Subject: Robot cell for our five-axis machining centres

We machine aluminium and steel parts in small batches and cannot staff the second shift. We need a robot cell that loads and unloads one machining centre, with a driverless vehicle that brings and fetches the part trays. We would take 120 cells a year for our plants.

Parts weigh up to 3 kg. A finished part must be exchanged for a raw one in a single door opening, and placed within 0.1 mm. The robot must carry 10 kg, tooling included, on an ISO 9409-1-31.5-4-M5 flange.

The machine's door opens 820 mm wide. The table centre lies 345 mm behind the machine's front face and 65 mm right of the door's middle; the table top is 1,080 mm above the floor. Parts are gripped 50 to 150 mm above table or tray.

Trays are 700 mm square and 25 mm thick, and weigh up to 75 kg loaded. Each has a central runner underneath, 80 mm high and 350 mm wide. Every part more than 50 mm inside the edge must be reachable. The vehicle should travel at 1.2 m/s, and must not be tied up while a tray is being worked.

The aisle leaves 2.0 m in front of the machine. The whole delivery may weigh 850 kg. Expect coolant mist and chips. People walk past the aisle side, so the guard there must take a 1 kN push at its weakest corner without staying bent. The cell must comply with ISO 10218-2.

We supply 400 V three-phase at 16 A and air at 6 bar. Average draw should stay within 2.5 kW.

Our aim is EUR 60,000 a cell. You are machine builders with a sheet-metal and machining shop; please plan for no single tool above EUR 15,000, and two fitters for assembly.

# The design

## Two places to reach, one shoulder height

The robot serves a table at 1,080 mm and a tray near floor level. With the gripper pointing down, the fingertips hang 325 mm below the wrist centre (80 wrist, 80 adapter, 33 neck, 62 gripper, 70 finger).

I put the first axis 995 mm before the machine, so the table centre is √(255² + 1,340²) = 1,364 mm away. The links are 150 mm out, then 610 and 660 mm, with a 20 mm offset at the elbow: 1,420 mm of reach. The shoulder stands at 1,250 mm, on an 800 mm pedestal.

- Table, highest grip: wrist 305 mm above the shoulder and 1,214 mm out from it, so 1,252 mm of the 1,270 mm available.
- Tray, farthest part, lowest grip: 475 mm below and 1,145 mm out, so 1,240 mm.

With the arm on the floor, the table would need 1,642 mm. With a 1,100 mm pedestal, the tray would need 1,383 mm. Both fail.

## Layout choices

| Question | Chosen | Rejected, and why |
|---|---|---|
| Robot | Six-axis arm | Gantry: needs a ram through the front door, long guides in the mist, and extra axes to turn parts |
| Controls | Inside the pedestal | Separate cabinet: another base and floor cables, in a 2.0 m aisle |
| Tray | Two fixed supports; vehicle leaves | Picking from the vehicle ties it up during machining |
| Part change | Two grippers at 90° | One gripper must put the finished part down before fetching the raw one |
| Guard | Steel tube 50 × 3 | Aluminium of the same section saves about 37 kg but bends three times as far |

The guard has 13 m of tube at 4.4 kg/m, 57 kg, which the mass limit allows.

One clear polycarbonate sheet, 1,994 × 1,947 × 6 mm and 28 kg, is screwed to the guard's front and fills every bay; open bays would let a thrown 3 kg part into the aisle. Sheet steel would hide the cell from whoever resets it. The sheet reaches down to 180 mm above the floor, where the bottom rail alone leaves 255 mm.

With the arm stretched and A1, A2, A3 and A5 all at full speed, a part flies off at about 14 m/s, with 3 × 14² / 2 = 294 J. Stopped within 20 mm, it presses with 15 kN on average. A face 40 mm square would have to shear 160 × 6 = 960 mm² at 40 N/mm², which takes 38 kN. A corner cuts in more easily, so the sheet and its screws must be tested with a thrown part.

## Dock and vehicle

The support shelves lie at 375 mm, 414 mm apart, with 814 mm between their uprights. The vehicle's grip pads stand at 265 mm, and at 325 mm with the deck up. On its 80 mm runner the tray therefore passes 30 mm above the shelves; once it is set down, the deck drops 30 mm clear.

Each support carries 368 N, 960 mm from the arm's axis. At the first window beyond its stub that gives 165 N m on about 5,600 mm³, or 30 MPa. A 3D camera finds the tray, so the vehicle need only place it to within 32 mm sideways, the runner's play between the shelves.

Two 180 mm drive wheels turn at 955°/s, which is 1.5 m/s. Four sprung casters carry about 245 N each and leave the remaining weight on the drive wheels for grip. Two self-guiding columns lift the deck.

## Torque, axis by axis

Estimated masses: link arm 17 kg, arm housing 25, forearm 9, wrist 2, hoses 5. Stretched level, with 10 kg at the tool, A2 holds 9.81 × (17×0.30 + 25×0.71 + 9×1.11 + 2×1.27 + 5×0.70 + 10×1.47) = 526 N m.

| Axis | Need, N m | Rated, N m | Motor × ratio, before losses | Motor at full speed |
|---|---|---|---|---|
| A1 | inertia only | 490 | 5.7 × 120.4 = 686 | 4,410 rpm |
| A2 | 526 | 550 | 5.7 × 121 = 690 | 4,240 rpm |
| A3 | 170 | 245 | 3.2 × 108 = 346 | 4,860 rpm |
| A4 | 20 | 38 | 0.64 × 80 = 51 | 5,070 rpm |
| A5 | 20 | 31 | 0.64 × 100 = 64 | 5,170 rpm |
| A6 | 6 | 16 | 0.64 × 60 = 38 | 4,800 rpm |

A3's need comes from the same masses, with levers from the elbow. The 10 kg hangs about 200 mm from the A4 and A5 axes (98 N × 0.20 m = 20 N m) and 60 mm from A6. Stretched out, these masses make about 70 kg m² about A1; its 900 N m peak reaches 220°/s in 70 × 3.84 / 900 = 0.3 s.

A1 to A3 use cycloidal reducers, A4 to A6 strain wave gears; their own bearings carry the links, and at A5 a ball bearing on the other cheek's sleeve shares the radial load. The link arm's weakest section in bending, about 79 × 128 mm with 7 mm walls, sees some 15 MPa at A2's 1,200 N m peak.

The A5 and A6 motors lie crosswise in the forearm, with a belt along each cheek. A bevel pair turns A6's drive through the wrist. Shims under the pinion's cartridge and the A6 gear set its backlash.

Each gripper jaw presses with 340 N. At a friction of 0.15, two jaws hold 102 N; a 3 kg part at 2 g needs 59 N. That is a factor of 1.7, and a wet part in a fast arm wants 2: while a part is gripped, the controller must be set to hold gravity and acceleration together to 102 / (2 × 3) = 17 m/s², which costs some cycle time. When a safety stop removes torque, the brakes set the jerk and not the controller, so the grip on a wet 3 kg part must also be tested in a stop from full speed.

## Pieces for 120 cells a year

The volume, the price aim and the tool limit rule out die-casting dies. The large castings come from sand moulds, with 3 mm of machining stock.

| Pieces | Material | Process |
|---|---|---|
| Base frame, rotating column | Cast iron | Sand cast, milled |
| Link arm, arm housing, forearm | A356 | Sand cast with cores, milled |
| Wrist body, gripper adapter and neck, A4 plate | 6061-T6 | Milled |
| Fingers | 7075-T6 | Milled |
| A1 pinion; centre gear | 16MnCr5; 42CrMo4 | Turned, hobbed |
| Tool flange, bearing sleeve | C45 | Turned, drilled |
| Stop pins | S355 | Turned |
| Motor, belt and hose covers, vehicle corner caps | ABS | Injection moulded |
| Hub caps, sensor fork | PA12 | Powder printed |
| Pedestal plates, walls, doors, tray supports | S235 | Laser cut; folded where needed |
| Guard, pedestal posts | S235 tube | Sawn, drilled; guard and posts welded |
| Vehicle chassis and frame plates | S355 | Laser cut |
| Vehicle deck and lids | 5052-H32 | Laser cut |
| Vehicle cover rails, pendant stand tubes | 6063-T6 | Sawn from extrusions |

The hose boxes' walls have 3° of draft, so the mould halves can meet in their arches without slides.

Motors, reducers, belts, bevels, grippers, scanners, controls, wheel drives, lift columns and the guard's sheet, cut and drilled, are bought. A1 and A2 share one motor size, A4 to A6 another.

## Leads through turning joints

Motor leads pass a 34 mm bore through A1, with plugs no wider than 19 mm. They lie loose, so A1 twists them over more than a metre. The two wrist leads form a coil that takes up A4's turn, then pass a 25 mm tube: one 8 mm lead beside the second one's 16 mm plug. Air and gripper signals also pass A1, then run outside the arm in 48 mm hoses and, round the wrist, as bare coils.

## Stops and safety

Two-channel circuits remove torque and drop the brakes. Safe position limits keep the arm 100 mm behind the guard. If an axis runs past the end of its range, steel pins on A1 to A3 meet; after a runaway at full speed they are bent and are renewed. The pins do not keep the arm off the guard; only the safe limits do.

## Assembly and service

The pedestal is welded, anchored and fitted with its mounting panel. The A1 unit, elbow, wrist, guard and vehicle are built aside, so two fitters can work in parallel; their hours for 120 cells a year have yet to be worked out. Together they screw the sheet to the guard once the camera is on, since it shuts off the front, from which the camera's screws come. Belts tighten by sliding the motors. The right door swings open to 140°; hatches in the vehicle's skirts let the drive wheels out.

## Check against the brief

| Target | Verdict |
|---|---|
| 10 kg, 3 kg parts | To be weighed, tooling and arm links: tooling about 3.4 kg plus two parts makes 9.4 kg; the grip on 3 kg holds only with the acceleration limit, and is to be tested in a brake stop |
| One door opening | Met: two grippers |
| Flange | Met: four M5 on 31.5 mm, spigot 40 mm, centre 20 mm, pin 5 mm |
| Table and tray reach | Table met, with 18 mm to spare; tray missed as the vehicle parks now, and 30 mm to spare once its centre rests 960 mm from A1 |
| 0.1 mm placing | To be tested |
| 75 kg tray; vehicle free | Open until the tray's place is put right; there the supports see 30 MPa of S235's 235, and the deck drops 30 mm clear |
| 1.2 m/s | Met: 1.5 m/s |
| 2.0 m aisle | Met: 1.81 m, to the switch on the guard |
| 850 kg | To be weighed: 778 to 828 kg by estimate with the guard's sheet, before the charger |
| 1 kN on guard | To be tested; estimated 30 mm bend at half yield |
| Coolant and chips | To be tested; joints sealed, battery covered |
| ISO 10218-2 | To be assessed: the guard's bays are filled; the sheet is to be tested with a thrown part; the arm's stopping distances, for scanners and safe limits, must be worked out, and how long the valve block's check valves keep the grip if the air fails must be tested |
| 400 V, 16 A; 6 bar | Met without the charger: six motors at rated power and the 24 V supply take 5.4 kW, about 8 A before losses; the grippers are reckoned at 6 bar |
| 2.5 kW average | To be tested |
| EUR 60,000; EUR 15,000 a tool | Not costed; sand castings, shared motors and one guard tube size serve them |

Weak spots:
- The guard's sheet has yet to stop a thrown 3 kg part, corner first, in a test. Coolant mist ages polycarbonate; the sheet has a hard coat, and must be renewed once it crazes.
- A2 has only 5% in hand when held fully stretched; if the links weigh more than estimated, they must be lightened or its drive enlarged.
- The deck's centre parks 1,160 mm from A1, but the tray's must rest at 960 mm, and at most 25 mm farther if it also lies 32 mm off sideways. Centred on the deck, the tray would overhang the support noses by 360 mm and tip. Before release the vehicle must park 200 mm closer, or carry the tray that much forward; the overhang is then 160 mm.
- The A6 reducer is made to order.
- The vehicle's charger is missed: the model has none. Its place in the plant, its supply and the floor contacts that meet those under the chassis must be worked out with the buyer; it may weigh 850 − 828 = 22 kg.
- The lift columns, 7.5 kN each, are far larger than a 75 kg tray needs; a smaller pair is the first saving to examine.
- Moulds for covers used once per cell pay back slowest.

design.py (build123d, millimetres) builds the pieces and their assembly, and ends with product, the parts list, where each made piece names the folder of its shop programs. Part 1 of 6:

FILE: design.py
"""Machine tending cell: a six-axis arm with a double gripper on a control pedestal, its guard, dock, tray vehicle and pendant stand."""

import functools
import math
from bisect import bisect
from itertools import accumulate
from types import SimpleNamespace as Sizes

from build123d import *


# ---------------------------------------------------------------- standard sizes

PITCH = {3: 0.5, 4: 0.7, 5: 0.8, 6: 1.0, 8: 1.25, 10: 1.5, 12: 1.75, 16: 2.0, 18: 1.0}  # M18 is a fine thread
TAP_DRILL = {3: 2.5, 4: 3.3, 5: 4.2, 6: 5.0, 8: 6.8, 10: 8.5, 12: 10.2, 16: 14.0, 18: 17.0}
CLEAR = {3: 3.4, 4: 4.5, 5: 5.5, 6: 6.6, 8: 9.0, 10: 11.0, 12: 13.5, 16: 17.5}
CAP_HEAD = {3: (5.5, 2.5), 4: (7, 3), 5: (8.5, 4), 6: (10, 5), 8: (13, 6), 10: (16, 8), 12: (18, 10), 16: (24, 14)}  # ISO 4762: head, key
BUTTON_HEAD = {4: (7.6, 2.2, 2.5), 5: (9.5, 2.75, 3), 6: (10.5, 3.3, 4), 8: (14, 4.4, 5)}  # ISO 7380: head, height, key
SUNK_HEAD = {6: (13.44, 4), 8: (17.92, 5)}  # ISO 10642: head, key
DRILL_POINT = 140
STOCK = 3  # machining stock on castings
DRAFT = 2
FIT, WIDE_FIT = 0.04, 0.12  # play of a spigot in its seat, off the spigot: bored H7, and milled
PRESS, BEARING_PRESS = 0.02, 0.01  # interference of a pressed part, and of a thin bearing ring
SHEET = 3
EDGE_BREAK = 0.4  # on the cut edges of plates that hands meet

# ---------------------------------------------------------------- places and patterns

HERE = Location()
SIDES = {"+X": ((0, 1, 0), (1, 0, 0)), "-X": ((0, 1, 0), (-1, 0, 0)), "+Y": ((1, 0, 0), (0, 1, 0)),
         "-Y": ((1, 0, 0), (0, -1, 0)), "+Z": ((1, 0, 0), (0, 0, 1)), "-Z": ((1, 0, 0), (0, 0, -1))}


def on(side, x=0, y=0, z=0):
    """A place on a face that looks toward that side; its own z points out of the piece."""
    return Location(Plane((x, y, z), *SIDES[side]))


def ring(at, circle, count, start=None):
    start = 180 / count if start is None else start
    return [at * Rot(0, 0, start + 360 * k / count) * Pos(circle / 2, 0, 0) for k in range(count)]


def grid(at, along, across):
    return [at * Pos(x, y, 0) for x in sorted({-along / 2, along / 2}) for y in sorted({-across / 2, across / 2})]


def raised(places, height):
    return [p * Pos(0, 0, height) for p in places]


def flipped(places, depth=0):
    """The same holes, seen from the other face of a wall that deep."""
    return [p * Pos(0, 0, -depth) * Rot(180, 0, 0) for p in places]


def within(frame, places):
    return [frame * p for p in places]


def polar(radius, degrees):
    return radius * math.cos(math.radians(degrees)), radius * math.sin(math.radians(degrees))


def slope(degrees):
    return math.tan(math.radians(degrees))


def listed(at):
    return at if isinstance(at, list) else [at]


# ---------------------------------------------------------------- features

FEATURES = {}  # for each piece, the features that a machine cuts
_building = [[]]


def piece(make):
    """Builds a piece once, and keeps the list of its machined features."""
    @functools.cache
    @functools.wraps(make)
    def build(*sizes):
        _building.append([])
        shape = make(*sizes)
        FEATURES[id(shape)] = _building.pop()
        return shape
    return build


def note(kind, **sizes):
    _building[-1].append(Sizes(kind=kind, **sizes))


def outline(corners):
    """A sketch through corners (x, y) or (x, y, radius)."""
    with BuildSketch() as sketch:
        Polygon(*[c[:2] for c in corners], align=None)
        for c in corners:
            if len(c) > 2:
                fillet(sketch.vertices().sort_by_distance((c[0], c[1], 0))[0], c[2])
    return sketch.sketch


def oblong(width, height, radius=0):
    with BuildSketch() as sketch:
        RectangleRounded(width, height, radius) if radius else Rectangle(width, height)
    return sketch.sketch


def octagon(width, height, corner):
    x, y = width / 2, height / 2
    return [(x, corner - y), (x, y - corner), (x - corner, y), (corner - x, y), (-x, y - corner), (-x, corner - y), (corner - x, -y), (x - corner, -y)]


def pattern(solid, at, mode):
    add([p * solid for p in listed(at)], mode=mode)


def prism(sketch, height, at=HERE, mode=Mode.ADD, taper=0):
    """Extrudes a sketch from each place along its z."""
    pattern(extrude(sketch, abs(height), dir=(0, 0, math.copysign(1, height)), taper=taper, mode=Mode.PRIVATE), at, mode)


def block(x0, x1, y0, y1, z0, z1, radius=0, at=HERE, mode=Mode.ADD):
    prism(oblong(x1 - x0, y1 - y0, radius), z1 - z0, [p * Pos((x0 + x1) / 2, (y0 + y1) / 2, z0) for p in listed(at)], mode)


def revolved(profile, at=HERE, mode=Mode.ADD):
    """Revolves corners (r, z) about the z of each place."""
    pattern(revolve(Plane.XZ * outline(profile), Axis.Z, mode=Mode.PRIVATE), at, mode)


def rod(d, z0, z1, at=HERE, mode=Mode.ADD, bore=0):
    revolved([(bore / 2, z0), (d / 2, z0), (d / 2, z1), (bore / 2, z1)], at, mode)


def boss(d, z0, z1, at=HERE, mode=Mode.ADD, draft=DRAFT):
    """A boss along the pull: d across at z1, with draft toward z0."""
    revolved([(0, z0), (d / 2 + abs(z1 - z0) * slope(draft), z0), (d / 2, z1), (0, z1)], at, mode)


def pad(d, z0, z1, at=HERE, mode=Mode.ADD):
    """A cast boss across the pull, which runs along x: its end at z1 has a ridge, for draft."""
    rise = math.copysign(d / 2 * slope(DRAFT), z1 - z0)
    with BuildPart(mode=Mode.PRIVATE) as ridged:
        rod(d, z0, z1 + 2 * rise, Rot(0, 0, 45))
        prism(outline([(-d, z0), (d, z0), (d, z1 - rise), (0, z1 + rise), (-d, z1 - rise)]), 2 * d, on("-Y", y=d), Mode.INTERSECT)
    pattern(ridged.part, at, mode)


def ridge(at, half):
    """Trims an end of a casting to a ridge at the parting; the pull runs along x."""
    prism(outline([(-half, -half * slope(1.5)), (0, 0), (half, -half * slope(1.5)), (half, 9), (-half, 9)]), 2 * half, at * on("-Y", y=half), Mode.SUBTRACT)


def drafted(width, height, radius, below, above, at=HERE, mode=Mode.ADD, draft=DRAFT):
    """A block, width by height at the parting, that narrows away from it both ways."""
    levels = sorted({below, min(max(0, below), above), above})
    sections = [Pos(0, 0, z) * oblong(width - 2 * abs(z) * slope(draft), height - 2 * abs(z) * slope(draft), radius) for z in levels]
    pattern(loft(sections, ruled=True, mode=Mode.PRIVATE), at, mode)


def turned(profile):
    """The lathe's part of a piece: corners (r, z) about its z."""
    note("turned", profile=profile)
    revolved(profile)


def facing(at, width, height, over=STOCK + 4):
    """An open face: all that stands over it is milled away."""
    note("facing", at=at, width=width, height=height, over=over)
    prism(oblong(width, height), over + 1, at, Mode.SUBTRACT)


def recess(at, d, depth, over=0, lead=0, fit=False, cored=0, through=False):
    """A round seat, bore or spot face, with a lead-in chamfer; cored: the hole that is there already."""
    note("recess", at=listed(at), d=d, depth=depth, over=over, lead=lead, fit=fit, cored=cored, through=through)
    mouth = [(d / 2, -lead), (d / 2 + lead, 0), (0, 0)] if lead else [(d / 2, over), (0, over)]
    revolved([(0, -depth), (d / 2, -depth), *mouth], at, Mode.SUBTRACT)


def pocket(at, sketch, depth, over=0, through=False):
    note("pocket", at=listed(at), sketch=sketch, depth=depth, over=over, through=through)
    prism(sketch, depth + over, raised(listed(at), -depth), Mode.SUBTRACT)


def contour(sketch, height, at=HERE):
    """A prism whose outline is milled from a block."""
    note("contour", at=at * Pos(0, 0, height), sketch=sketch, depth=height)
    prism(sketch, height, at)


def point(d):
    return d / 2 / slope(DRILL_POINT / 2)


def drill(at, d, depth, blind=False, ream=False, sink=0):
    """sink."""
    note("hole", at=listed(at), d=d, depth=depth, blind=blind, ream=ream, sink=sink)
    mouth = [(d / 2, (d - sink) / 2), (sink / 2, 0)] if sink else [(d / 2, 0)]
    revolved([(0, -depth - blind * point(d)), (d / 2, -depth), *mouth, (0, 0)], at, Mode.SUBTRACT)


def dowel_hole(at, dowel):
    """Takes half of a dowel (d, length)."""
    drill(at, dowel[0], dowel[1] / 2 + 1, blind=True, ream=True)


def tap(at, size, depth, blind=True):
    """A metric thread; a blind one is drilled three pitches deeper."""
    core, drilled = TAP_DRILL[size], depth + 3 * PITCH[size]
    note("thread", at=listed(at), d=size, depth=depth, blind=blind, drilled=drilled)
    end = [(0, -drilled - point(core)), (core / 2, -drilled), (core / 2, -depth)] if blind else [(0, -depth)]
    revolved([*end, (size / 2, -depth), (size / 2, 0), (0, 0)], at, Mode.SUBTRACT)


def punch(at, d, depth=SHEET):
    """A hole that the laser cuts, or that a printed or bought piece comes with."""
    rod(d, -depth, 0, at, Mode.SUBTRACT)


def folded(line, width, thickness=SHEET):
    """A sheet of that width along z, folded along a line of corners (x, y); the metal lies left of the line. Inside radius: one thickness."""
    note("folded", line=line, width=width, thickness=thickness)
    points = [Vector(*p) for p in line]
    ways = [(b - a).normalized() for a, b in zip(points, points[1:])]
    lefts = [Vector(-w.Y, w.X) for w in ways]
    near, far = [tuple(line[0])], [tuple(points[0] + lefts[0] * thickness)[:2]]
    for p, u, v, a, b in zip(points[1:], ways, ways[1:], lefts, lefts[1:]):
        turns_left = u.cross(v).Z > 0
        q = p + (a + b) * (thickness / (1 + a.dot(b)))
        near.append((p.X, p.Y, 2 * thickness if turns_left else thickness))
        far.append((q.X, q.Y, thickness if turns_left else 2 * thickness))
    prism(outline([*near, tuple(line[-1]), tuple(points[-1] + lefts[-1] * thickness)[:2], *far[::-1]]), width)


def break_edges(sheet):
    """Chamfers the cut edges on both faces of a sheet; it is the last feature before the drilled holes."""
    note("edge break", blank=sheet.part)
    smooth = lambda edge, a, b: a.normal_at(edge @ 0.5).get_angle(b.normal_at(edge @ 0.5)) < 1
    sides = {}
    for face in sheet.faces():
        for edge in face.edges():
            sides.setdefault(edge, []).append(face)
    broad = set(sheet.faces().sort_by(SortBy.AREA)[-2:])
    while flanges := {face for edge, faces in sides.items() if len(broad & set(faces)) == 1 and smooth(edge, *faces) for face in faces}:
        broad |= flanges
    chamfer([edge for edge, faces in sides.items() if len(broad & set(faces)) == 1], EDGE_BREAK)


def tube(size, wall, length, start=0, end=0):
    """A square tube along z from 0, its ends mitred by start and end degrees across x."""
    note("tube", size=size, wall=wall, length=length, start=start, end=end)
    side = [(-size / 2, -size / 2 * slope(start)), (size / 2, size / 2 * slope(start)), (size / 2, length + size / 2 * slope(end)), (-size / 2, length - size / 2 * slope(end))]
    prism(oblong(size, size, wall), length + 2 * size, Pos(0, 0, -size))
    prism(oblong(size - 2 * wall, size - 2 * wall), length + 2 * size, Pos(0, 0, -size), Mode.SUBTRACT)
    prism(outline(side), 2 * size, on("-Y", y=size), Mode.INTERSECT)


def tooth_form(module, teeth, backlash):
    """Involute of 20 degrees: the radii of root, base, pitch and tip, and half a tooth's angle at any radius."""
    pitch = module * teeth / 2
    base = pitch * math.cos(math.radians(20))
    involute = lambda r: math.degrees(math.tan(a := math.acos(min(base / r, 1))) - a)
    return pitch - 1.25 * module, base, pitch, pitch + module, lambda r: 90 / teeth - math.degrees(backlash / 2 / pitch) + involute(pitch) - involute(r)


def spur_gear(module, teeth, backlash):
    """The first tooth points along x."""
    root, base, pitch, tip, half = tooth_form(module, teeth, backlash)
    radii = [max(base, root), pitch, tip]
    with BuildSketch() as sketch:
        with BuildLine():
            for k in range(teeth):
                middle = 360 * k / teeth
                for way in (-1, 1):
                    ThreePointArc(*[polar(r, middle + way * half(r)) for r in radii])
                    if base > root:
                        Line(polar(root, middle + way * half(root)), polar(base, middle + way * half(base)))
                Line(polar(tip, middle - half(tip)), polar(tip, middle + half(tip)))
                Line(polar(root, middle + half(root)), polar(root, middle + 360 / teeth - half(root)))
        make_face()
    return sketch.sketch


# ---------------------------------------------------------------- lofted skins


def section(x, y0, y1, z0, z1, n, mid, slope, side):
    """The outline across X at x: y0 to y1 wide at height mid, z0 to z1 high. n: 2 an ellipse, 3 full, 6 nearly square; (above, below) if they differ. Both halves lean in from mid by slope, the draft."""
    y, half, edges = (y0 + y1) / 2, (y1 - y0) / 2, []
    for high, power in zip((z1 - mid, z0 - mid), n if isinstance(n, tuple) else (n, n)):
        if abs(high) < 1e-6:
            edges.append(Edge.make_line((x, y1, mid), (x, y0, mid)))
            continue
        lean = min(slope * abs(high), 0.6 * half)
        turns = [k * math.pi / 400 for k in range(401)]
        rise = [abs(math.sin(t)) ** (2 / power) if 0 < k < 400 else 0 for k, t in enumerate(turns)]
        fine = [Vector(x, y + (half - lean * r) * math.copysign(abs(math.cos(t)) ** (2 / power), math.cos(t)), mid + high * r) for t, r in zip(turns, rise)]
        run = [0, *accumulate((b - a).length for a, b in zip(fine, fine[1:]))]
        spots = [(bisect(run, s := run[-1] * k / 12) - 1, s) for k in range(1, 12)]
        points = [fine[0], *(fine[i] + (fine[i + 1] - fine[i]) * ((s - run[i]) / (run[i + 1] - run[i])) for i, s in spots), fine[-1]]
        ways = [Vector(0, -lean, way * high).normalized() * (run[-1] / 12) for way in (1, -1)]
        edges.append(Edge.make_spline(points, ways, parameters=list(range(13)), scale=False))
    return Wire([edges[side < 0], Edge.make_line((x, y0, mid), (x, y1, mid))] if side else edges)


def rounded(s, depth, how):
    """Rows that close the end s over depth: a "dome", a barrel about "y" or "z" (which narrows at its tip, for draft), or "flat" with an edge of that radius."""
    x, y0, y1, z0, z1, n, mid = s
    y, out = (y0 + y1) / 2, []
    for f in (0.12, 0.2, 0.3, 0.4, 0.5, 0.6, 0.7, 0.8, 0.87, 0.93, 0.97, 0.99, 1):
        fy, fz = {"dome": (f, f), "y": (1, f), "z": (f, 1 - (1 - f) ** 4 * 1.3), "flat": (1, 1)}[how]
        edge = abs(depth) * (1 - f) * (how == "flat")
        out.append((x + depth * (1 - math.sqrt(1 - f * f)), y + (y0 - y) * fy + edge, y + (y1 - y) * fy - edge, mid + (z0 - mid) * fz + edge, mid + (z1 - mid) * fz - edge, n, mid))
    return out


def even(rows):
    """Rows at even steps, on curves that pass through the given ones and never overshoot them: a loft through uneven sections bulges."""
    flat = [(*r[:5], *(r[5] if isinstance(r[5], tuple) else (r[5], r[5])), r[6]) for r in rows]
    steps = [math.hypot(b[0] - a[0], max(abs(v - u) for u, v in zip(a[1:5], b[1:5]))) for a, b in zip(flat, flat[1:])]
    rates = [[(v - u) / h for u, v in zip(a, b)] for a, b, h in zip(flat, flat[1:], steps)]
    slopes = [rates[0], *([2 * p * q / (p + q) if p * q > 0 else 0 for p, q in zip(a, b)] for a, b in zip(rates, rates[1:])), rates[-1]]
    out, count = [], min(max(round(sum(steps) / 15), 20), 40)
    for i in range(count):
        s, k = i * sum(steps) / (count - 1), 0
        while k < len(steps) - 1 and s > steps[k]:
            s, k = s - steps[k], k + 1
        t, h = s / steps[k], steps[k]
        r = [(1 + 2 * t) * (1 - t) ** 2 * a + t * (1 - t) ** 2 * h * p + t * t * (3 - 2 * t) * b + t * t * (t - 1) * h * q for a, b, p, q in zip(flat[k], flat[k + 1], slopes[k], slopes[k + 1])]
        out.append((*r[:5], (r[5], r[6]), r[7]))
    return out


def laid(rows, wall, start, end, past):
    rows = [(*r[:5], r[5] if len(r) > 5 else 2.5, r[6] if len(r) > 6 else (r[3] + r[4]) / 2) for r in rows]
    if wall:
        slope = lambda k, i: (rows[min(k + 1, len(rows) - 1)][i] - rows[max(k - 1, 0)][i]) / (rows[min(k + 1, len(rows) - 1)][0] - rows[max(k - 1, 0)][0])
        rows = [(r[0], *(r[i] + wall * math.hypot(1, slope(k, i)) * (1 if i % 2 else -1) for i in range(1, 5)), *r[5:]) for k, r in enumerate(rows)]
    for way, how in ((1, start), (-1, end)):
        first, rest = (rows[0], rows[1:]) if way > 0 else (rows[-1], rows[-2::-1])
        first = (first[0] + way * (wall if how else -past * bool(wall)), *first[1:])
        rows = ((rounded(first, way * max(how[0] - wall, 1), how[1]) if how else [first]) + rest)[::way]
    return even(rows)


def body(rows, wall=0.0, start=None, end=None, side=0, past=1.0, draft=1.5, at=Plane.XY):
    """A smooth solid along X through rows (x, y0, y1, z0, z1, n, mid); n and mid may be left off; mid = z0 (a flat bottom) is for solid bodies with square or dome ends only.
    start, end: (depth, "dome", "y", "z" or "flat") closes that end inside the first or last x, round or with an edge radius, and the next row lies further in than depth; None cuts it square and leaves it open.
    With wall: the room inside, which runs past an open end. side: 1 or -1 gives only what lies above or below mid; a room then reaches 1 past it, so that a half shell is the one less the other. at: where X, Y and Z lie."""
    rows = [(*r[:6], r[6] - side * bool(wall)) for r in laid(rows, wall, start, end, past)]
    near = [(rows[max(k - 1, 0)], rows[min(k + 1, len(rows) - 1)]) for k in range(len(rows))]
    steep = [min(math.hypot(1, max(abs(b[1] - a[1]), abs(b[2] - a[2])) / (b[0] - a[0])), 4) for a, b in near]
    return Solid.make_loft([at * section(*r, math.tan(math.radians(draft)) * s, side) for r, s in zip(rows, steep)])


# ---------------------------------------------------------------- standard parts


def socket(key, top, depth):
    with BuildSketch() as hexagon:
        RegularPolygon(key / 2, 6, major_radius=False)
    prism(hexagon.sketch, -depth, Pos(0, 0, top), Mode.SUBTRACT)


def shank(size, length):
    end = min(0.12 * size, 0.6)
    return [(0, -length), (size / 2 - end, -length), (size / 2, end - length), (size / 2, 0)]


@piece
def make_cap_screw(size, length):
    head, key = CAP_HEAD[size]
    with BuildPart() as screw:
        revolved([*shank(size, length), (head / 2, 0), (head / 2, 0.9 * size), (head / 2 - 0.09 * size, size), (0, size)])
        socket(key, size, 0.55 * size)
    return screw.part


@piece
def make_button_screw(size, length):
    head, height, key = BUTTON_HEAD[size]
    with BuildPart() as screw:
        revolved([*shank(size, length), (head / 2, 0), (head / 2, 0.15 * height), (0.4 * head, 0.6 * height), (0.22 * head, height), (0, height)])
        socket(key, height, 0.6 * height)
    return screw.part


@piece
def make_countersunk_screw(size, length):
    head, key = SUNK_HEAD[size]
    with BuildPart() as screw:
        revolved([*shank(size, length)[:-1], (size / 2, (size - head) / 2), (head / 2, 0), (0, 0)])
        socket(key, 0, 0.4 * size)
    return screw.part


@piece
def make_set_screw(size, length):
    with BuildPart() as screw:
        revolved([*shank(size, length), (0, 0)])
        socket(size / 2, 0, 0.4 * min(length, size))
    return screw.part


@piece
def make_dowel(d, length):
    with BuildPart() as pin:
        revolved([(0, 0), (d / 2 - 0.5, 0), (d / 2, 0.5), (d / 2, length - 0.5), (d / 2 - 0.5, length), (0, length)])
    return pin.part


DIAMOND = Sizes(press=0.01, play=0.03, land=0.25, flank=30)  # its shank's interference; its head's play; the width of its two lands, in diameters; the angle of its flanks


@piece
def make_diamond_pin(d, length):
    """The lower half is pressed in. The upper half is relieved along x, and locates along y only."""
    r, head, land = (d + DIAMOND.press) / 2, (d - DIAMOND.play) / 2, DIAMOND.land * d / 2
    shoulder = math.sqrt(head ** 2 - land ** 2)
    relief = outline([(land, shoulder), (land + shoulder * slope(DIAMOND.flank), 0), (land, -shoulder), (land, -d), (d, -d), (d, d), (land, d)])
    with BuildPart() as pin:
        revolved([(0, 0), (r - 0.5, 0), (r, 0.5), (r, length / 2), (head, length / 2), (head, length - 0.5), (head - 0.5, length), (0, length)])
        prism(relief, length, ring(Pos(0, 0, length / 2), 0, 2, 0), Mode.SUBTRACT)
    return pin.part


LOCATOR = Sizes(head=10, high=10, shank=6, length=9)


@piece
def make_locating_pin(flat_sided):
    """DIN 6321, on its shoulder; the flat-sided one locates along y only."""
    head, stem = LOCATOR.head / 2 - 0.01, (LOCATOR.shank + PRESS) / 2
    with BuildPart() as pin:
        revolved([(0, -LOCATOR.length), (stem - 0.4, -LOCATOR.length), (stem, 1 - LOCATOR.length), (stem, 0), (head, 0), (head, LOCATOR.high - 3), (head - 0.8, LOCATOR.high), (0, LOCATOR.high)])
        if flat_sided:
            block(0.4 * LOCATOR.head, LOCATOR.head, -head, head, 0, LOCATOR.high, at=[HERE, Rot(0, 0, 180)], mode=Mode.SUBTRACT)
    return pin.part


RIVET_NUTS = {4: (6, 10.5), 5: (7, 12), 6: (9, 14), 8: (11, 16), 10: (13, 20)}  # hole, length


@piece
def make_rivet_nut(size):
    """Flush-headed; the bulge that setting raises behind the wall is left off"""
    d, length = RIVET_NUTS[size]
    with BuildPart() as nut:
        rod(d, -length, 0)
        punch(HERE, size + 0.4, length - 1.25 * size)
        tap(Pos(0, 0, 1.25 * size - length), size, 1.25 * size, blind=False)
    return nut.part


def rivet_holes(at, size, wall=SHEET):
    drill(at, RIVET_NUTS[size][0], wall)


@piece
def make_stud(size, length):
    with BuildPart() as stud:
        revolved([(0, 0), (size / 2, 0), (size / 2, length - 0.6), (size / 2 - 0.6, length), (0, length)])
    return stud.part


@piece
def make_ring(bore, outside, width):
    """A bearing ring, washer or bush."""
    with BuildPart() as bush:
        rod(outside, 0, width, bore=bore)
    return bush.part


@piece
def make_race(bore, shoulder, outside, width, inner):
    """One ring of a deep groove bearing; the balls are drawn as a bead on the inner one"""
    with BuildPart() as race:
        if inner:
            rod(shoulder, 0, width, bore=bore)
        else:
            rod(outside, 0, width, bore=shoulder + 0.1)
        with BuildSketch(Plane.XZ):
            with Locations(((bore + outside) / 4, width / 2)):
                Circle(0.3 * (outside - bore) / 2 + (0 if inner else 0.03))
        revolve(axis=Axis.Z, mode=Mode.ADD if inner else Mode.SUBTRACT)
    return race.part


@piece
def make_nut(size, flats, height):
    with BuildPart() as nut:
        with BuildSketch():
            RegularPolygon(flats / 2, 6, major_radius=False)
            Circle(size / 2, mode=Mode.SUBTRACT)
        extrude(amount=height)
    return nut.part


@piece
def make_o_ring(bore, cord):
    with BuildPart() as seal:
        Torus((bore + cord) / 2, cord / 2)
    return seal.part


@piece
def make_lip_seal(bore, outside, width):
    """DIN 3760 radial shaft seal."""
    r, rim, k = bore / 2, outside / 2, width / 7
    with BuildPart() as seal:
        revolved([(rim, 0), (rim, width), (r + 1.5 * k, width), (r, 2 * k), (r, k), (r + 2 * k, k), (r + 3 * k, width - 2 * k), (rim - 2 * k, width - 2 * k), (rim - 2 * k, 0)])
    return seal.part


# ================================================================ THE ARM

# Axes. In each link's own frame y points forward and x to the right.
PEDESTAL_TOP = 800
SHOULDER_OUT, SHOULDER_UP = 150, 450
LINK_LENGTH = 610
ELBOW_UP, FOREARM_LENGTH = 20, 660
WRIST_LENGTH = 80
RANGE = {"A1": (-170, 170), "A2": (-155, 95), "A3": (-73, 227), "A4": (-185, 185), "A5": (-120, 120), "A6": (-350, 350)}  # from link arm upright, forearm level
POSE = {"A1": -3, "A2": -8, "A3": 11, "A4": 62, "A5": 90, "A6": 0}

BASE = Pos(0, 0, PEDESTAL_TOP)
COLUMN = BASE * Rot(0, 0, POSE["A1"])
LINK = COLUMN * Pos(0, SHOULDER_OUT, SHOULDER_UP) * Rot(POSE["A2"], 0, 0)
ELBOW = LINK * Pos(0, 0, LINK_LENGTH) * Rot(POSE["A3"], 0, 0)
FOREARM = ELBOW * Pos(0, FOREARM_LENGTH, ELBOW_UP) * Rot(0, POSE["A4"], 0)
WRIST = FOREARM * Rot(POSE["A5"], 0, 0)
TOOL = WRIST * Rot(0, POSE["A6"], 0) * on("+Y", y=WRIST_LENGTH)

# Servomotors with brake and resolver
MOTORS = {
    "large": Sizes(frame=110, body=100, length=210, flange=14, circle=130, screw=8, spigot=95, shaft=16, reach=40, key=5, end_screw=6, rotor=58, plug=22, grams=7500),
    "medium": Sizes(frame=100, body=92, length=180, flange=12, circle=115, screw=6, spigot=80, shaft=14, reach=36, key=5, end_screw=5, rotor=50, plug=20, grams=5200),
    "small": Sizes(frame=58, body=58, length=100, flange=10, circle=70, screw=4, spigot=40, shaft=9, reach=18, key=0, end_screw=0, rotor=29, plug=0, grams=1150)}
MOTOR_SPIGOT, SHAFT_FLAT = 3, 0.8
SHAFT_SHOULDER = MOTOR_SPIGOT + 1  # stands proud of the spigot, so that a gear on it runs clear of the housing
LEAD_OUTLET = (-25.5, 25.5, -25)  # a small motor's lead leaves rearward, in a corner of its square

# Cycloidal reducers. z = 0 is the case's bearing face, the output face lies at z = top
CYCLOIDS = {
    "A1": Sizes(outside=222, flange=30, spigot=190, sunk=8, neck=188, collar=55, carrier=166, top=69, case_circle=206, case_screw=8, case_count=12,
                out_circle=140, out_screw=10, out_count=9, dowel=(8, 16), centre=70, ratio=32, grams=14600),
    "A2": Sizes(outside=183, flange=26, spigot=150, sunk=22, neck=152, collar=40, carrier=128, top=47, case_circle=168, case_screw=8, case_count=12,
                out_circle=100, out_screw=10, out_count=9, dowel=(8, 16), centre=26, ratio=121, grams=8900),
    "A3": Sizes(outside=133, flange=22, spigot=106, sunk=20, neck=108, collar=34, carrier=94, top=41, case_circle=122, case_screw=6, case_count=12,
                out_circle=70, out_screw=8, out_count=9, dowel=(6, 16), centre=26, ratio=108, grams=3800)}
CENTRE_BEARING, CENTRE_BEARINGS = (85, 7), (-8, 47)  # carry the hollow input of A1: outside, width; where they lie
PILOT = 5  # how deep an output sits in its link
SEAL = Sizes(bore=25, outside=40, width=7, clear=34)
O_RING_CORD, O_RING_GROOVE = 2, (2.7, 1.6)

# Strain wave gears, as sealed units. z = 0 is the case's bearing face. Case and output are stacks of steps (diameter, from, to); one of them runs inside the other on crossed rollers.
# Their screws go through a flange (from, to) or into threads (depth) from the end faces. The wave generator lies at disc, between the two ball bearings (outside, width) at races.
# A4 is a hollow hat type and A5 a cup type, both with catalogue flanges; A6 is a slim unit made to order, with its circular spline cut in the case
WAVES = {
    "A4": Sizes(case=[(86, 0, 24), (88, 15, 21), (60, -6, 0)], output=[(110, 12, 29), (60, 29, 32)], inside="case", pilot=60, out_pilot=60, front=29,
                case_circle=77, case_screw=4, case_count=16, case_holes=10, out_circle=102, out_screw=4, out_count=12, out_holes=(12, 29), dowel=(4, 12),
                generator=56, disc=4, bearing=(47, 7), races=(-5, 24.5), shaft=35, bore=29, nose=31.5, tail=-28, ratio=50, grams=2100, out_share=0.42),
    "A5": Sizes(case=[(79, 0, 10), (63, -6, 0), (56, -15, -6), (60, 10, 20)], output=[(38, -17.5, -7), (42, -13.5, -8.5), (40, -7, 9)], inside="output", pilot=63, out_pilot=38, front=-17.5,
                case_circle=71, case_screw=4, case_count=8, case_holes=(0, 10), out_circle=27, out_screw=5, out_count=6, out_holes=9.5, dowel=(3, 8),
                generator=36, disc=0, bearing=(17, 5), races=(-6, 14), shaft=9, bore=0, nose=-6, tail=34, ratio=100, grams=680, out_share=0.24),
    "A6": Sizes(case=[(68, 0, 22), (44, -4, 0), (23, -19, -4)], output=[(54, 2, 24), (56, 8, 14)], inside="output", pilot=44, out_pilot=54, front=24,
                case_circle=61, case_screw=3, case_count=8, case_holes=(0, 22), out_circle=47, out_screw=3, out_count=8, out_holes=9, dowel=(3, 12),
                generator=34, disc=5, bearing=(16, 5), races=(-19, 14), shaft=8, bore=0, nose=19, tail=-31, ratio=50, grams=490, out_share=0.42)}  # its neck holds a bearing close behind the bevel wheel
GENERATOR_WIDTH = 8
ANVIL_WAY = 12  # through the A6 output: an anvil backs the generator's shaft while the bevel wheel is pressed on

# Mastering: with an axis at its zero, a gauge pin slides through a hole in one link into a hole in the next; at A4 and A6 a gauge with two pins bridges the joint
GAUGE, GAUGE_DEPTH = 4, 8
A1_GAUGE = polar(142.5, 206)
LINK_GAUGES = {"A2": Sizes(x=134, y=-101, z=0, thick=32), "A3": Sizes(x=148, y=88, z=20, thick=28)}  # in lugs, from the hub's axis
A4_GAUGE, A5_GAUGE, A6_GAUGE = (32, 49), (30, 24), 27

# A1 spur stage
MODULE, PINION_TEETH, WHEEL_TEETH, GEAR_WIDTH, BACKLASH = 1.5, 21, 79, 14, 0.12
A1_MOTOR_ANGLE = -78.5
A1_MOTOR_X, A1_MOTOR_Y = polar(MODULE * (PINION_TEETH + WHEEL_TEETH) / 2, A1_MOTOR_ANGLE)
GEAR_Z, CHAMBER_TOP, A1_MOTOR_Z = 282, 301, 321
WHEEL_BORE, WHEEL_CIRCLE, WHEEL_WEB, PINION_WAY = 46, 58, 7, 38
CABLE_TUBE, TUBE_SEAL, GREASE_PORT = (38, 34), (50, 7), 48

# Base frame
FOOT_SIZE, FOOT_THICK, FOOT_SQUARE = 306, 22, 250
BASE_RADIUS, BASE_WALL, BASE_HEIGHT, DECK_Z, DECK_THICK = 148, 9, 238, 201, 21
BOX_WIDTH, BOX_HEIGHT, BOX_FACE = 190, 165, -180
PLATE_SIZE, PLATE_Z, PLATE_SCREWS, BOX_WINDOW = (176, 130), 90, (160, 112), (146, 114)
BASE_NIPPLE, BASE_EARTH = on("+Y", 0, BASE_RADIUS + 2, 130), on("-Z", -100, 0, DECK_Z - DECK_THICK + STOCK)
RING_RADIUS, RING_SCREWS = 161, ring(on("+Z", z=BASE_HEIGHT), 285, 4, 0)
BASE_PINS = [on("-Z", x, 90) for x in (-140, 140)]

# Stops: within a degree past each end, a pin in one link meets a pin in the other, and one of the two wears a polyurethane sleeve. The controller's safe limits brake each axis before it.
# In a runaway at full speed both pins of S355 bend at their roots, by 45 degrees at most, and are then renewed; no screw is loaded.
# With the rotors, A1 brings 510 J and is stopped by 18 kN, A2 370 J by 22 kN, A3 160 J by 10 kN
STOP_PINS = {"A1": Sizes(name="Stop pin", d=18, sunk=30, out=36, boss=44), "A2": Sizes(name="Stop peg", d=18, sunk=30, out=25, boss=42), "A3": Sizes(name="Elbow stop peg", d=14, sunk=25, out=25, boss=28)}
STOP_PRESS, STOP_SLEEVE, STOP_LEAD = 0.04, 2, 9.5  # interference; the sleeve's wall; degrees from a range's end to its buffer pin
A1_STOP_R, A1_BUFFER_Z = 123, 226
A2_STOP_R, A3_STOP_R, BUFFER_X, PEG_X = 135, 104, 109, 140
A2_BUFFERS = [on("+X", BUFFER_X, SHOULDER_OUT + y, SHOULDER_UP + z) for y, z in (polar(A2_STOP_R, 90 + a) for a in (RANGE["A2"][0] - STOP_LEAD, RANGE["A2"][1] + STOP_LEAD))]
A3_BUFFERS = [on("+X", BUFFER_X, *polar(A3_STOP_R, -90 - a)) * Rot(0, 0, 90) for a in (RANGE["A3"][0] - STOP_LEAD, RANGE["A3"][1] + STOP_LEAD)]
LINK_PEGS = {"A2": on("-X", PEG_X, 0, A2_STOP_R), "A3": on("-X", PEG_X, 0, LINK_LENGTH - A3_STOP_R)}
A1_BUFFER = on("+Z", A1_STOP_R, 0, A1_BUFFER_Z)

# Rotating column. Rows: height, rear, front, left, right, fullness
TABLE_Z, TABLE_RADIUS = 265, 155
A1_STOP, COLUMN_EARTH, GAUGE_LUG = on("-Z", -A1_STOP_R, 0, TABLE_Z), on("+Z", -106, -80, 317), Sizes(y=-72, z=298, wide=62, high=50, out=160)
HOOD_ROWS = [(276, -156, 120, -80, 103, 5), (330, -157, 170, -80, 104, 5), (390, -156, 235, -80, 105, 4.5), (450, -142, 256, -79, 105, 4),
             (505, -100, 244, -75, 104, 3.5), (545, -38, 208, -62, 98, 3), (562, 30, 170, -36, 80, 2.6), (567, 85, 135, -8, 40, 2.2)]
HOOD_WALL, BARREL_D = 8, 218
EARTH_WAY = (on("-X", -79, -58, 385), 13)
WINDOW_ROWS = [(406, -192, 3, -59, 89, 8), (500, -192, 3, -59, 89, 8), (610, -192, 3, -59, 89, 8)]
WINDOW_LIP = [(-150, 416), (-112, 416, 5), (-91, 466, 90), (-45, 509, 90), (-12, 531), (-12, 560), (-150, 560)]
SHROUD_X, HUB_X = 114, 118  # where the fixed barrels end and the link arm's hubs begin
A2_MOTOR_X, A2_COVER_X, A2_OPENING, A2_COVER_CIRCLE = 30, -82, 170, 190
A2_COVER_SCREWS = [Pos(*polar(A2_COVER_CIRCLE / 2, angle)) for angle in (45, 135, 210, 330)]
HOSE_PAD = on("-Y", 36, -158, 338)
HOSE_PAD_SCREWS, HOSE_PAD_HOLE = [HOSE_PAD * Pos(x, z, 0) for x, z in ((-42, 0), (8, -28), (8, 36))], HOSE_PAD * Pos(36, 14, 0)

# Link arm. Rows: along, inner face, outer face, half depth
LINK_ROWS = [(-92, 121, 186, 92), (20, 123, 192, 91), (80, 131, 203, 83), (140, 141, 222, 74), (220, 148, 233, 68), (330, 149, 233, 64),
             (440, 145, 224, 64), (515, 136, 203, 70), (590, 123, 180, 77), (688, 121, 174, 78)]
LINK_WALL, LINK_FULLNESS, HUB_PLATE = 7, 5, 16
HUBS = {"A2": Sizes(z=0, pad=150, cap_x=198, cap=152, bore=124, circle=139), "A3": Sizes(z=LINK_LENGTH, pad=116, cap_x=184, cap=122, bore=94, circle=109)}
LINK_HOLDERS = [on("+X", 229, 0, 205), on("+X", 222, 0, 430)]
LINK_EARTH = on("+X", HUB_X + PILOT + HUB_PLATE, -24, 0)

# Arm housing. Rows: along, bottom, top, left, right, fullness right and left
HOUSING_ROWS = [(10, -74, 74, -9, 102, (5, 4)), (62, -70, 80, -12, 103, (5, 4)), (125, -54, 84, -52, 103, (6, 4)), (200, -44, 83, -62, 103, (7, 5)),
                (296, -42, 82, -62, 103, (7, 5))]
HOUSING_WALL, HOUSING_FACE, ELBOW_D, A3_MOTOR_X = 7, 290, 162, -10
A4_AXIS = on("+Y", 0, HOUSING_FACE, ELBOW_UP)
A4_PLATE_SCREWS = [A4_AXIS * Pos(x, y, 0) for x, z in ((-47, 47), (44, 52), (80, 50)) for y in (-z, z)]
A4_PLATE_DOWEL, A4_PLATE_DOWELS = (6, 16), [A4_AXIS * Pos(-48, 0, 0), A4_AXIS * Pos(62, 51, 0)]
A4_PLATE, A4_NOSE, A4_NOSE_D, A4_NOSE_BORE, A4_SEAT = 14, 40, 122, 113, 12  # the nose reaches over the reducer, and keeps splashes off its seal
DRESS_Z, DRESS_POST = 100, 20
DRESS_POSTS = [on("+Z", x, y, DRESS_Z - DRESS_POST) for x, y in ((0, 150), (0, 245), (66, 150), (66, 265))]
LEAD_WAY, HOUSING_VENT = 26, on("-Z", 10, 200, -44)  # the housing is shut, and drains and breathes through a plug in its floor
SIDE_PAD, SIDE_BOX = on("+X", 103, 241, 43), (110, 66, 72)  # the hoses arrive where the link arm never comes
SIDE_PAD_SCREWS = [SIDE_PAD * Pos(way * 43, way * 22, 0) for way in (-1, 1)]
PLUG, ELBOW_PLUG = 19, Sizes(thread=18, neck=12, head=21, seat=6, high=38, pitch=22.5)  # a motor lead's plug, across; the feed-throughs in the side box, with their plugs on
ELBOW_PLUGS, HOUSING_EARTH = [SIDE_PAD * Pos(k * ELBOW_PLUG.pitch - 39, 16, 0) for k in range(3)], SIDE_PAD * Pos(20, -16, 0)

# Belts, HTD 5M, 9 wide
BELT_PITCH, BELT_WIDTH, BELT_BACK, SMALL_TEETH, LARGE_TEETH = 5, 9, 1.7, 20, 32
PULLEY_FLANGE, PULLEY_LENGTH, GROOVE_WIDTH, GROOVE_DEPTH = 3.5, 14, 3.2, 2.1
BELT_SPAN = {"A4": 59.2, "A5": 117.5, "A6": 187.5}
MOTOR_PLATE, MOTOR_PLATE_SCREWS, MOTOR_WINDOW = (92, 66, 4), (78, 50), 62
PULLEY_GAP = 5  # from a motor's face to its pulley
BRIDGE, BRIDGE_SCREWS = (58, 82, 21), (26, 71)

# Forearm, from the wrist centre. Rows: along, half width, half height, fullness
FOREARM_ROWS = [(-334, 58, 58, 2), (-305, 58, 54, 2.4), (-255, 58, 47, 8), (-125, 58, 46, 8), (-80, 58, 43, 8), (-35, 58, 48, 8), (50, 58, 50, 8)]
FOREARM_REAR, FOREARM_WALL, CHEEK_IN, CHEEK_OUT, FORK_ROOT, A5_SEAT_X = -329, 7, 36, 54, -76, 42
BELT_COVER = Sizes(nose=45, half=38, rear=-250, height=26, wall=2.5, screws=[(x, way * y) for x, y in ((-52, 31), (-242, 19)) for way in (-1, 1)])
SERVICE_AT, SERVICE_COVER, SERVICE_WINDOW, SERVICE_SCREWS = on("+Z", 0, -262, 52), (64, 80), (44, 54), (50, 67)  # behind it the wrist's motors are plugged in
SLEEVE = Sizes(flange=60, thick=4, body=40, circle=50, nose=25, clear=19)
WRIST_HALF, WRIST_FRONT, WRIST_PILOT, WRIST_SEAT, WRIST_ROOM, WRIST_WEB = 34, 40, 2, 14, 36, 6
A5_OUTPUT = on("+X", A5_SEAT_X) * Rot(0, 0, 90)  # its dowel lies where the wrist's wall is thick
FORK_SPRING = Sizes(bore=25.2, outside=28.6, fitted=1.3, free=2.5)  # the A5 reducer alone locates the wrist: the fork bearing slides on its sleeve, before a wave spring
WRIST_SEAL, WRIST_GREASE = (30, 37, 4), [on(side, 0, 14, way * WRIST_HALF) for side, way in (("+Z", 1), ("-Z", -1))]  # shut, fill and vent the bevels' grease room
BEVEL_MODULE, BEVEL_TEETH, BEVEL_WIDTH, BEVEL_BACKLASH, BEVEL_SHIM = 1, (20, 24), 5, 0.06, 0.5  # a shim under each gear's cartridge sets it; the pinion, 21.5 over its tips, passes the fork bearing's bore
PINION_BACK, WHEEL_BACK, CROSS_PIN, CROSS_PIN_IN = 18.5, 18, 2, 3
LEAD_TUBE = Sizes(outside=28, bore=25, length=60, flange=42, thick=2)  # keeps the wrist's leads off the A4 wave generator; the second one's 16 mm plug passes the first
LEAD_SEAT, LEAD_GROMMET, FOREARM_END = 3.5, 10, 19  # from the forearm's rear face: the tube's seat; the split grommet's length; the end wall
FORK_BEARING, SHAFT_BEARING = (25, 28.8, 37, 7), (12, 14.9, 21, 5)  # 6805 and 6801: bore, inner ring, outside, width

# Tool flange to ISO 9409-1-31.5-4-M5
FLANGE = Sizes(spigot=40, centre=20, circle=31.5, screw=5, pin=5, plate=8)

# Dress pack
HOSE, HARNESS = 48, 34  # corrugated conduits, which bend on 1.5 diameters
HYBRID = 8  # A4, A5 and A6: motor, brake and resolver in one lead each

CASE_X = {axis: HUB_X + PILOT - CYCLOIDS[axis].top for axis in HUBS}
CASE_SCREW_LENGTH, CASE_THREAD = {"A2": 40, "A3": 35}, 16  # through the reducer's flange, and the thread's depth in its casting
A2_AT = lambda side, x: on(side, x, SHOULDER_OUT, SHOULDER_UP)
A1_MOTOR = on("+Z", A1_MOTOR_X, A1_MOTOR_Y, A1_MOTOR_Z)
A1_GREASE = [on("-Z", GREASE_PORT, 0, DECK_Z - DECK_THICK + STOCK), on("+Z", -50, -40, A1_MOTOR_Z + STOCK)]  # the upper one is reached through the hood's window
A2_GREASE, A3_GREASE = A2_AT("-X", A2_MOTOR_X) * Pos(0, 66, 0), on("-X", A3_MOTOR_X) * Pos(-58, 0, 0)
FOOT_SCREWS = grid(on("+Z", z=FOOT_THICK), FOOT_SQUARE, FOOT_SQUARE)
BOX_AT = on("-Y", 0, BOX_FACE, PLATE_Z)


def case_holes(at, gear):
    return ring(at, gear.case_circle, gear.case_count)


def output_holes(at, gear):
    return ring(at, gear.out_circle, gear.out_count)


def output_dowel(at, gear):
    """Between two of the screws; it clocks a link on its reducer."""
    return at * Pos(gear.out_circle / 2, 0, 0)


def earth_hole(at, depth=0):
    """A masked spot with an M6 thread; depth: of a wall that it goes through."""
    tap(at, 6, depth or 9, blind=not depth)


def stop_seat(at, axis):
    recess(at, STOP_PINS[axis].d, STOP_PINS[axis].sunk, lead=0.5, fit=True)


def motor_holes(at, size):
    return ring(at, MOTORS[size].circle, 4)


def motor_seat(at, size, wall, way=0):
    """Spigot seat, four threads, and a seal seat, or a way through which the motor comes out with its pinion."""
    m = MOTORS[size]
    recess(at, m.spigot, MOTOR_SPIGOT + 1, lead=0.5, fit=True)
    if way:
        recess(at * Pos(0, 0, -MOTOR_SPIGOT - 1), way, wall - MOTOR_SPIGOT - 1, through=True)
    else:
        recess(at * Pos(0, 0, -MOTOR_SPIGOT - 1), SEAL.outside, SEAL.width + 2, lead=0.5, fit=True)
        recess(at * Pos(0, 0, -MOTOR_SPIGOT - SEAL.width - 3), SEAL.clear, wall - MOTOR_SPIGOT - SEAL.width - 3, through=True)
    tap(motor_holes(at, size), m.screw, 1.5 * m.screw + 1)


def reducer_seat(at, axis):
    """The shroud, the case's bearing face, its spigot seat and its threads; at lies on the shroud's end."""
    gear, sunk = CYCLOIDS[axis], SHROUD_X - CASE_X[axis]
    seat = at * Pos(0, 0, -sunk)
    recess(at, gear.outside + 3, sunk, cored=gear.spigot - 2 * STOCK)
    recess(seat, gear.spigot, gear.sunk + 2, lead=1, fit=True, cored=0 if axis == "A2" else gear.spigot - 2 * STOCK)
    tap(case_holes(seat, gear), gear.case_screw, CASE_THREAD)


# ---------------------------------------------------------------- castings: each has a form and its cores


@functools.cache
def base_form():
    top = BASE_HEIGHT + STOCK
    with BuildPart() as form:
        boss(2 * BASE_RADIUS, -STOCK, top)
        drafted(FOOT_SIZE, FOOT_SIZE, 26, 0, FOOT_THICK + 2 * STOCK, Pos(0, 0, -STOCK))
        drafted(BOX_WIDTH + 12, 120, 14, 0, BOX_HEIGHT + STOCK, Pos(0, BOX_FACE + 54.2, -STOCK), draft=1.1)
        with BuildPart(mode=Mode.SUBTRACT):
            boss(2 * (BASE_RADIUS - BASE_WALL) - 4, top, DECK_Z + STOCK)
            drafted(42, STOP_PINS["A1"].boss + 4, 9, 0, A1_BUFFER_Z + STOCK - DECK_Z, Pos(A1_STOP_R + 4, 0, DECK_Z), Mode.SUBTRACT)
    return form.part


@functools.cache
def base_cores():
    r, ceiling = BASE_RADIUS - BASE_WALL, DECK_Z - DECK_THICK
    with BuildPart() as room:
        revolved([(0, -40), (r + 4, -40), (r + 6, -STOCK), (r + 2, ceiling, 12), (0, ceiling)])
        block(-BOX_WINDOW[0] / 2 - 1, BOX_WINDOW[0] / 2 + 1, BOX_FACE + 12, -100, 28, BOX_HEIGHT - 14, 8)
        rod(36, 0, FOOT_THICK, [Pos(p.position) for p in BASE_PINS], Mode.SUBTRACT)
    return [room.part]

@piece
def make_base_frame():
    gear = CYCLOIDS["A1"]
    with BuildPart() as base:
        add(base_form())
        add(base_cores(), mode=Mode.SUBTRACT)
        facing(on("-Z", y=-16), FOOT_SIZE + 20, FOOT_SIZE + 60)
        drill(BASE_PINS, LOCATOR.head, LOCATOR.high + 2, blind=True, ream=True)
        under = on("-Z", z=DECK_Z - DECK_THICK + STOCK)
        recess(under, gear.out_circle + 24, 0, over=STOCK + 1)
        tap(A1_GREASE[0], 8, DECK_THICK - STOCK - PILOT, blind=False)
        recess(BASE_EARTH, 16, 0, over=STOCK + 1)
        earth_hole(BASE_EARTH)
        recess(BASE_NIPPLE, 18, 0, over=4)
        tap(BASE_NIPPLE, 8, 9, blind=False)
        facing(on("+Z", z=BASE_HEIGHT), 2 * BASE_RADIUS + 6, 2 * BASE_RADIUS + 6)
        recess(on("+Z", z=DECK_Z), gear.carrier + 14, 0, over=STOCK + 1)
        recess(on("+Z", z=DECK_Z), gear.carrier, PILOT, lead=1, fit=True)
        recess(on("+Z", z=DECK_Z - PILOT), TUBE_SEAL[0], TUBE_SEAL[1] + 1, lead=0.5, fit=True)
        recess(on("+Z", z=DECK_Z - PILOT - TUBE_SEAL[1] - 1), TUBE_SEAL[0] - 6, DECK_THICK - PILOT - TUBE_SEAL[1] - 1, through=True)
        drill(output_holes(on("+Z", z=DECK_Z - PILOT), gear), CLEAR[gear.out_screw], DECK_THICK - PILOT)
        dowel_hole(output_dowel(on("+Z", z=DECK_Z - PILOT), gear), gear.dowel)
        drill(on("+Z", *A1_GAUGE, BASE_HEIGHT), GAUGE, GAUGE_DEPTH, blind=True, ream=True)
        pocket(A1_BUFFER * Pos(-5, 0, 0), oblong(34, 60, 8.5), 0, over=STOCK + 1)
        stop_seat(A1_BUFFER, "A1")
        tap(RING_SCREWS, 4, 9)
        recess(FOOT_SCREWS, 27, 0, over=STOCK + 1)
        drill(flipped(FOOT_SCREWS, FOOT_THICK), CLEAR[16], FOOT_THICK + STOCK)
        facing(BOX_AT * Pos(0, -8, 0), BOX_WIDTH + 20, BOX_HEIGHT + 20, over=9)
        pocket(BOX_AT, oblong(*BOX_WINDOW, 11), 21, through=True)
        tap(grid(BOX_AT, *PLATE_SCREWS), 5, 9)
    return base.part


def hood(rows, wall=0, **ends):
    return body([(z, -front, -rear, left, right, n, 0) for z, rear, front, left, right, n in rows], wall, draft=DRAFT, at=Plane((0, 0, 0), (0, 0, 1), (1, 0, 0)), **ends)


@functools.cache
def column_form():
    under = TABLE_Z - STOCK
    with BuildPart() as form:
        revolved([(0, under - 4), (TABLE_RADIUS, under - 4), (TABLE_RADIUS, 282, 6), (128, 290, 10), (115, 309, 8), (0, 314)], Rot(0, 0, 90))
        ridge(on("-Z", z=under - 2.8), TABLE_RADIUS + 5)
        add(hood(HOOD_ROWS))
        boss(BARREL_D, 20, SHROUD_X + STOCK, A2_AT("+X", 0))
        boss(A2_COVER_CIRCLE + 16, 20, STOCK - A2_COVER_X, A2_AT("-X", 0))
        boss(BARREL_D + 7.5, 0, 21, [A2_AT("+X", 0), A2_AT("-X", 0)])
        boss(STOP_PINS["A2"].boss, 0, BUFFER_X + STOCK, [p * Pos(0, 0, -BUFFER_X) for p in A2_BUFFERS])
        drafted(STOP_PINS["A1"].boss + 8, 44, 8, -146, 0, on("+X", z=288))  # pad over the stop pin
        drafted(56, 34, 8, -10, 96, on("+X", 0, SHOULDER_OUT + 14, 332))  # web between the front buffer and the barrel
        drafted(36, 104, 8, -30, 101, on("+X", 0, HOSE_PAD.position.Y + 18 - 6, HOSE_PAD.position.Z), draft=1.5)  # pad for the hose box
        drafted(GAUGE_LUG.wide, GAUGE_LUG.high, 8, -GAUGE_LUG.out, 0, on("+X", 0, GAUGE_LUG.y, GAUGE_LUG.z))
    return form.part


@functools.cache
def column_cores():
    a1, a2 = CYCLOIDS["A1"], CYCLOIDS["A2"]
    with BuildPart() as room:
        add(hood(HOOD_ROWS[:-2], HOOD_WALL, past=0))
        block(-200, 200, -200, 300, 200, A1_MOTOR_Z + STOCK, mode=Mode.SUBTRACT)
        rod(BARREL_D - 12, A2_MOTOR_X - STOCK, 130, A2_AT("+X", 0), Mode.SUBTRACT)
        rod(A2_COVER_CIRCLE + 14, 62, 90, A2_AT("-X", 0), Mode.SUBTRACT)
        rod(STOP_PINS["A2"].boss - 2, -STOP_PINS["A2"].sunk - 5, 0, A2_BUFFERS[0], Mode.SUBTRACT)
        boss(STOP_PINS["A2"].boss - 8, 0, -STOP_PINS["A2"].sunk - 5, A2_BUFFERS[1], Mode.SUBTRACT, draft=45)  # it spreads the stop's load into wall and barrel
        boss(A2_OPENING, STOCK - A2_MOTOR_X, 115, A2_AT("-X", 0))
        add(hood(WINDOW_ROWS, start=(30, "flat")))
        prism(outline(WINDOW_LIP), 22, on("+X", 78), taper=DRAFT)  # blunts the window's right lip
    with BuildPart() as seat:
        r, shroud = a2.spigot / 2 - STOCK, a2.outside / 2 - 2
        floor, ledge = CASE_X["A2"] - a2.sunk, CASE_X["A2"] + STOCK
        revolved([(0, floor), (r, floor, 4), (r, ledge), (shroud, ledge, 4), (shroud, SHROUD_X + STOCK), (shroud - 2, SHROUD_X + 40), (0, SHROUD_X + 40)], A2_AT("+X", 0))
    with BuildPart() as chamber:
        pad(a1.spigot - 2 * STOCK, CHAMBER_TOP - STOCK, TABLE_Z - 36)
    return [room.part, seat.part, chamber.part]


@piece
def make_rotating_column():
    a1, under = CYCLOIDS["A1"], on("-Z", z=TABLE_Z)
    with BuildPart() as column:
        add(column_form())
        add(column_cores(), mode=Mode.SUBTRACT)
        facing(under, 2 * TABLE_RADIUS + 6, 2 * TABLE_RADIUS + 6, over=8)
        recess(under, a1.spigot, CHAMBER_TOP - TABLE_Z, lead=1, fit=True)
        recess(on("-Z", z=CHAMBER_TOP), CABLE_TUBE[0], A1_MOTOR_Z + STOCK - CHAMBER_TOP, lead=0.5, fit=True, through=True)
        tap(case_holes(under, a1), a1.case_screw, 14)
        stop_seat(A1_STOP, "A1")
        drill(on("-Z", *A1_GAUGE, TABLE_Z), GAUGE, 17, ream=True)
        drill(on("+Z", *A1_GAUGE, GAUGE_LUG.z + GAUGE_LUG.high / 2), 2 * GAUGE, GAUGE_LUG.z + GAUGE_LUG.high / 2 - TABLE_Z - 14, blind=True)
        recess(COLUMN_EARTH, 16, 0, over=STOCK + 1)
        earth_hole(COLUMN_EARTH)
        pocket(A1_MOTOR, oblong(112, 112, 10.5), 0, over=STOCK + 1)
        motor_seat(A1_MOTOR, "large", A1_MOTOR_Z - CHAMBER_TOP, PINION_WAY)
        tap(A1_GREASE[1], 8, A1_MOTOR_Z + STOCK - CHAMBER_TOP, blind=False)
        recess(A2_AT("+X", SHROUD_X), BARREL_D + 3, 0, over=STOCK + 1, cored=CYCLOIDS["A2"].outside - 8)
        reducer_seat(A2_AT("+X", SHROUD_X), "A2")
        drill(A2_AT("+X", SHROUD_X) * Pos(LINK_GAUGES["A2"].y, LINK_GAUGES["A2"].z, 0), GAUGE, GAUGE_DEPTH, blind=True, ream=True)
        recess(A2_BUFFERS, STOP_PINS["A2"].boss + 2, 0, over=STOCK + 1)
        stop_seat(A2_BUFFERS, "A2")
        recess(A2_AT("-X", A2_COVER_X), A2_COVER_CIRCLE + 20, 0, over=STOCK + 1, cored=A2_OPENING - 4)
        tap(within(A2_AT("-X", A2_COVER_X), A2_COVER_SCREWS), 5, 10)
        recess(A2_AT("-X", A2_MOTOR_X), 152, 0, over=STOCK + 1)
        motor_seat(A2_AT("-X", A2_MOTOR_X), "large", CASE_X["A2"] - CYCLOIDS["A2"].sunk - 2 - A2_MOTOR_X)
        drill(EARTH_WAY[0] * Pos(0, 0, 2), EARTH_WAY[1], HOOD_WALL + 4)
        tap(A2_GREASE, 8, CASE_X["A2"] - CYCLOIDS["A2"].sunk - 2 - A2_MOTOR_X, blind=False)
        facing(HOSE_PAD * Pos(0, -8, 0), 150, 130, over=7)
        recess(HOSE_PAD_HOLE, HARNESS, 52, through=True)
        tap(HOSE_PAD_SCREWS, 5, 15)
    return column.part


def link_skin(wall=0):
    rows = [(z, inner, outer, -half, half, LINK_FULLNESS, 0) for z, inner, outer, half in LINK_ROWS]
    return body(rows, wall, start=(LINK_ROWS[0][3], "y"), end=(LINK_ROWS[-1][3], "y"), draft=DRAFT, at=Plane((0, 0, 0), (0, 0, 1), (0, 1, 0)))


@functools.cache
def link_form():
    with BuildPart() as form:
        add(link_skin())
        for hub in HUBS.values():
            pad(hub.pad, 150, HUB_X - STOCK, on("+X", z=hub.z))
            pad(hub.cap - 2, 155, hub.cap_x + STOCK, on("+X", z=hub.z))
        pad(34, -5, STOCK + 3, LINK_HOLDERS)
        for axis, lug in LINK_GAUGES.items():
            drafted(lug.thick, 30, 5, 0, abs(lug.y) + 10, on("+Y" if lug.y > 0 else "-Y", lug.x, 0, HUBS[axis].z + lug.z))
    return form.part


@functools.cache
def link_cores():
    with BuildPart() as room:
        add(link_skin(LINK_WALL))
        for hub in HUBS.values():
            at = on("+X", z=hub.z) * Rot(0, 0, 45)
            rod(hub.pad - 4, 100, HUB_X + PILOT + HUB_PLATE + STOCK, at, Mode.SUBTRACT)
            rod(hub.cap - 1, hub.cap_x - 16, 240, at, Mode.SUBTRACT)
            pad(hub.bore - 2 * STOCK, HUB_X + PILOT + HUB_PLATE + STOCK + 1, hub.cap_x + 40, on("+X", z=hub.z))
        rod(26, -20, 12, LINK_HOLDERS, Mode.SUBTRACT)
        rod(STOP_PINS["A2"].boss - 8, -STOP_PINS["A2"].sunk - 5, 12, LINK_PEGS["A2"], Mode.SUBTRACT)
        block(-16, 16, -5, 5, -90, 0, at=LINK_PEGS["A2"], mode=Mode.SUBTRACT)  # a web ties that boss to the far wall
        rod(STOP_PINS["A3"].boss + 3, -STOP_PINS["A3"].sunk - 5, 12, LINK_PEGS["A3"], Mode.SUBTRACT)
    return [room.part]


@piece
def make_link_arm():
    with BuildPart() as link:
        add(link_form())
        add(link_cores(), mode=Mode.SUBTRACT)
        for axis, hub in HUBS.items():
            gear, inner, outer, floor = CYCLOIDS[axis], on("-X", HUB_X, 0, hub.z), on("+X", hub.cap_x, 0, hub.z), HUB_X + PILOT + HUB_PLATE
            recess(inner, hub.pad + 4, 0, over=2 * STOCK + 1)
            recess(inner, gear.carrier, PILOT, lead=1, fit=True)
            drill(output_holes(inner * Pos(0, 0, -PILOT), gear), CLEAR[gear.out_screw], HUB_PLATE + STOCK + 1)
            dowel_hole(output_dowel(inner * Pos(0, 0, -PILOT), gear), gear.dowel)
            lug = LINK_GAUGES[axis]
            drill(on("+X", lug.x + lug.thick / 2, lug.y, hub.z + lug.z), GAUGE, lug.thick, ream=True)
            recess(outer, hub.cap + 1, 0, over=16, cored=hub.bore - 2 * STOCK)
            recess(outer, hub.bore, 24, cored=hub.bore - 2 * STOCK)
            recess(on("+X", floor, 0, hub.z), hub.bore - 2 * STOCK + 1, 0, over=STOCK + 2)
            tap(ring(outer, hub.circle, 4), 4, 9)
            tap(on("+X", floor, 0, hub.z), 8, HUB_PLATE, blind=False)
        earth_hole(LINK_EARTH)
        for axis, at in LINK_PEGS.items():
            recess(at, STOP_PINS[axis].d + 11, 0, over=9)
            stop_seat(at, axis)
        recess(LINK_HOLDERS, 36, 0, over=8)
        tap(LINK_HOLDERS, 8, 14)
    return link.part


def housing_skin(rows, wall=0):
    return body([(*row, 0) for row in rows], wall, past=0, draft=DRAFT, at=Plane((0, 0, 0), (0, 1, 0), (1, 0, 0)))
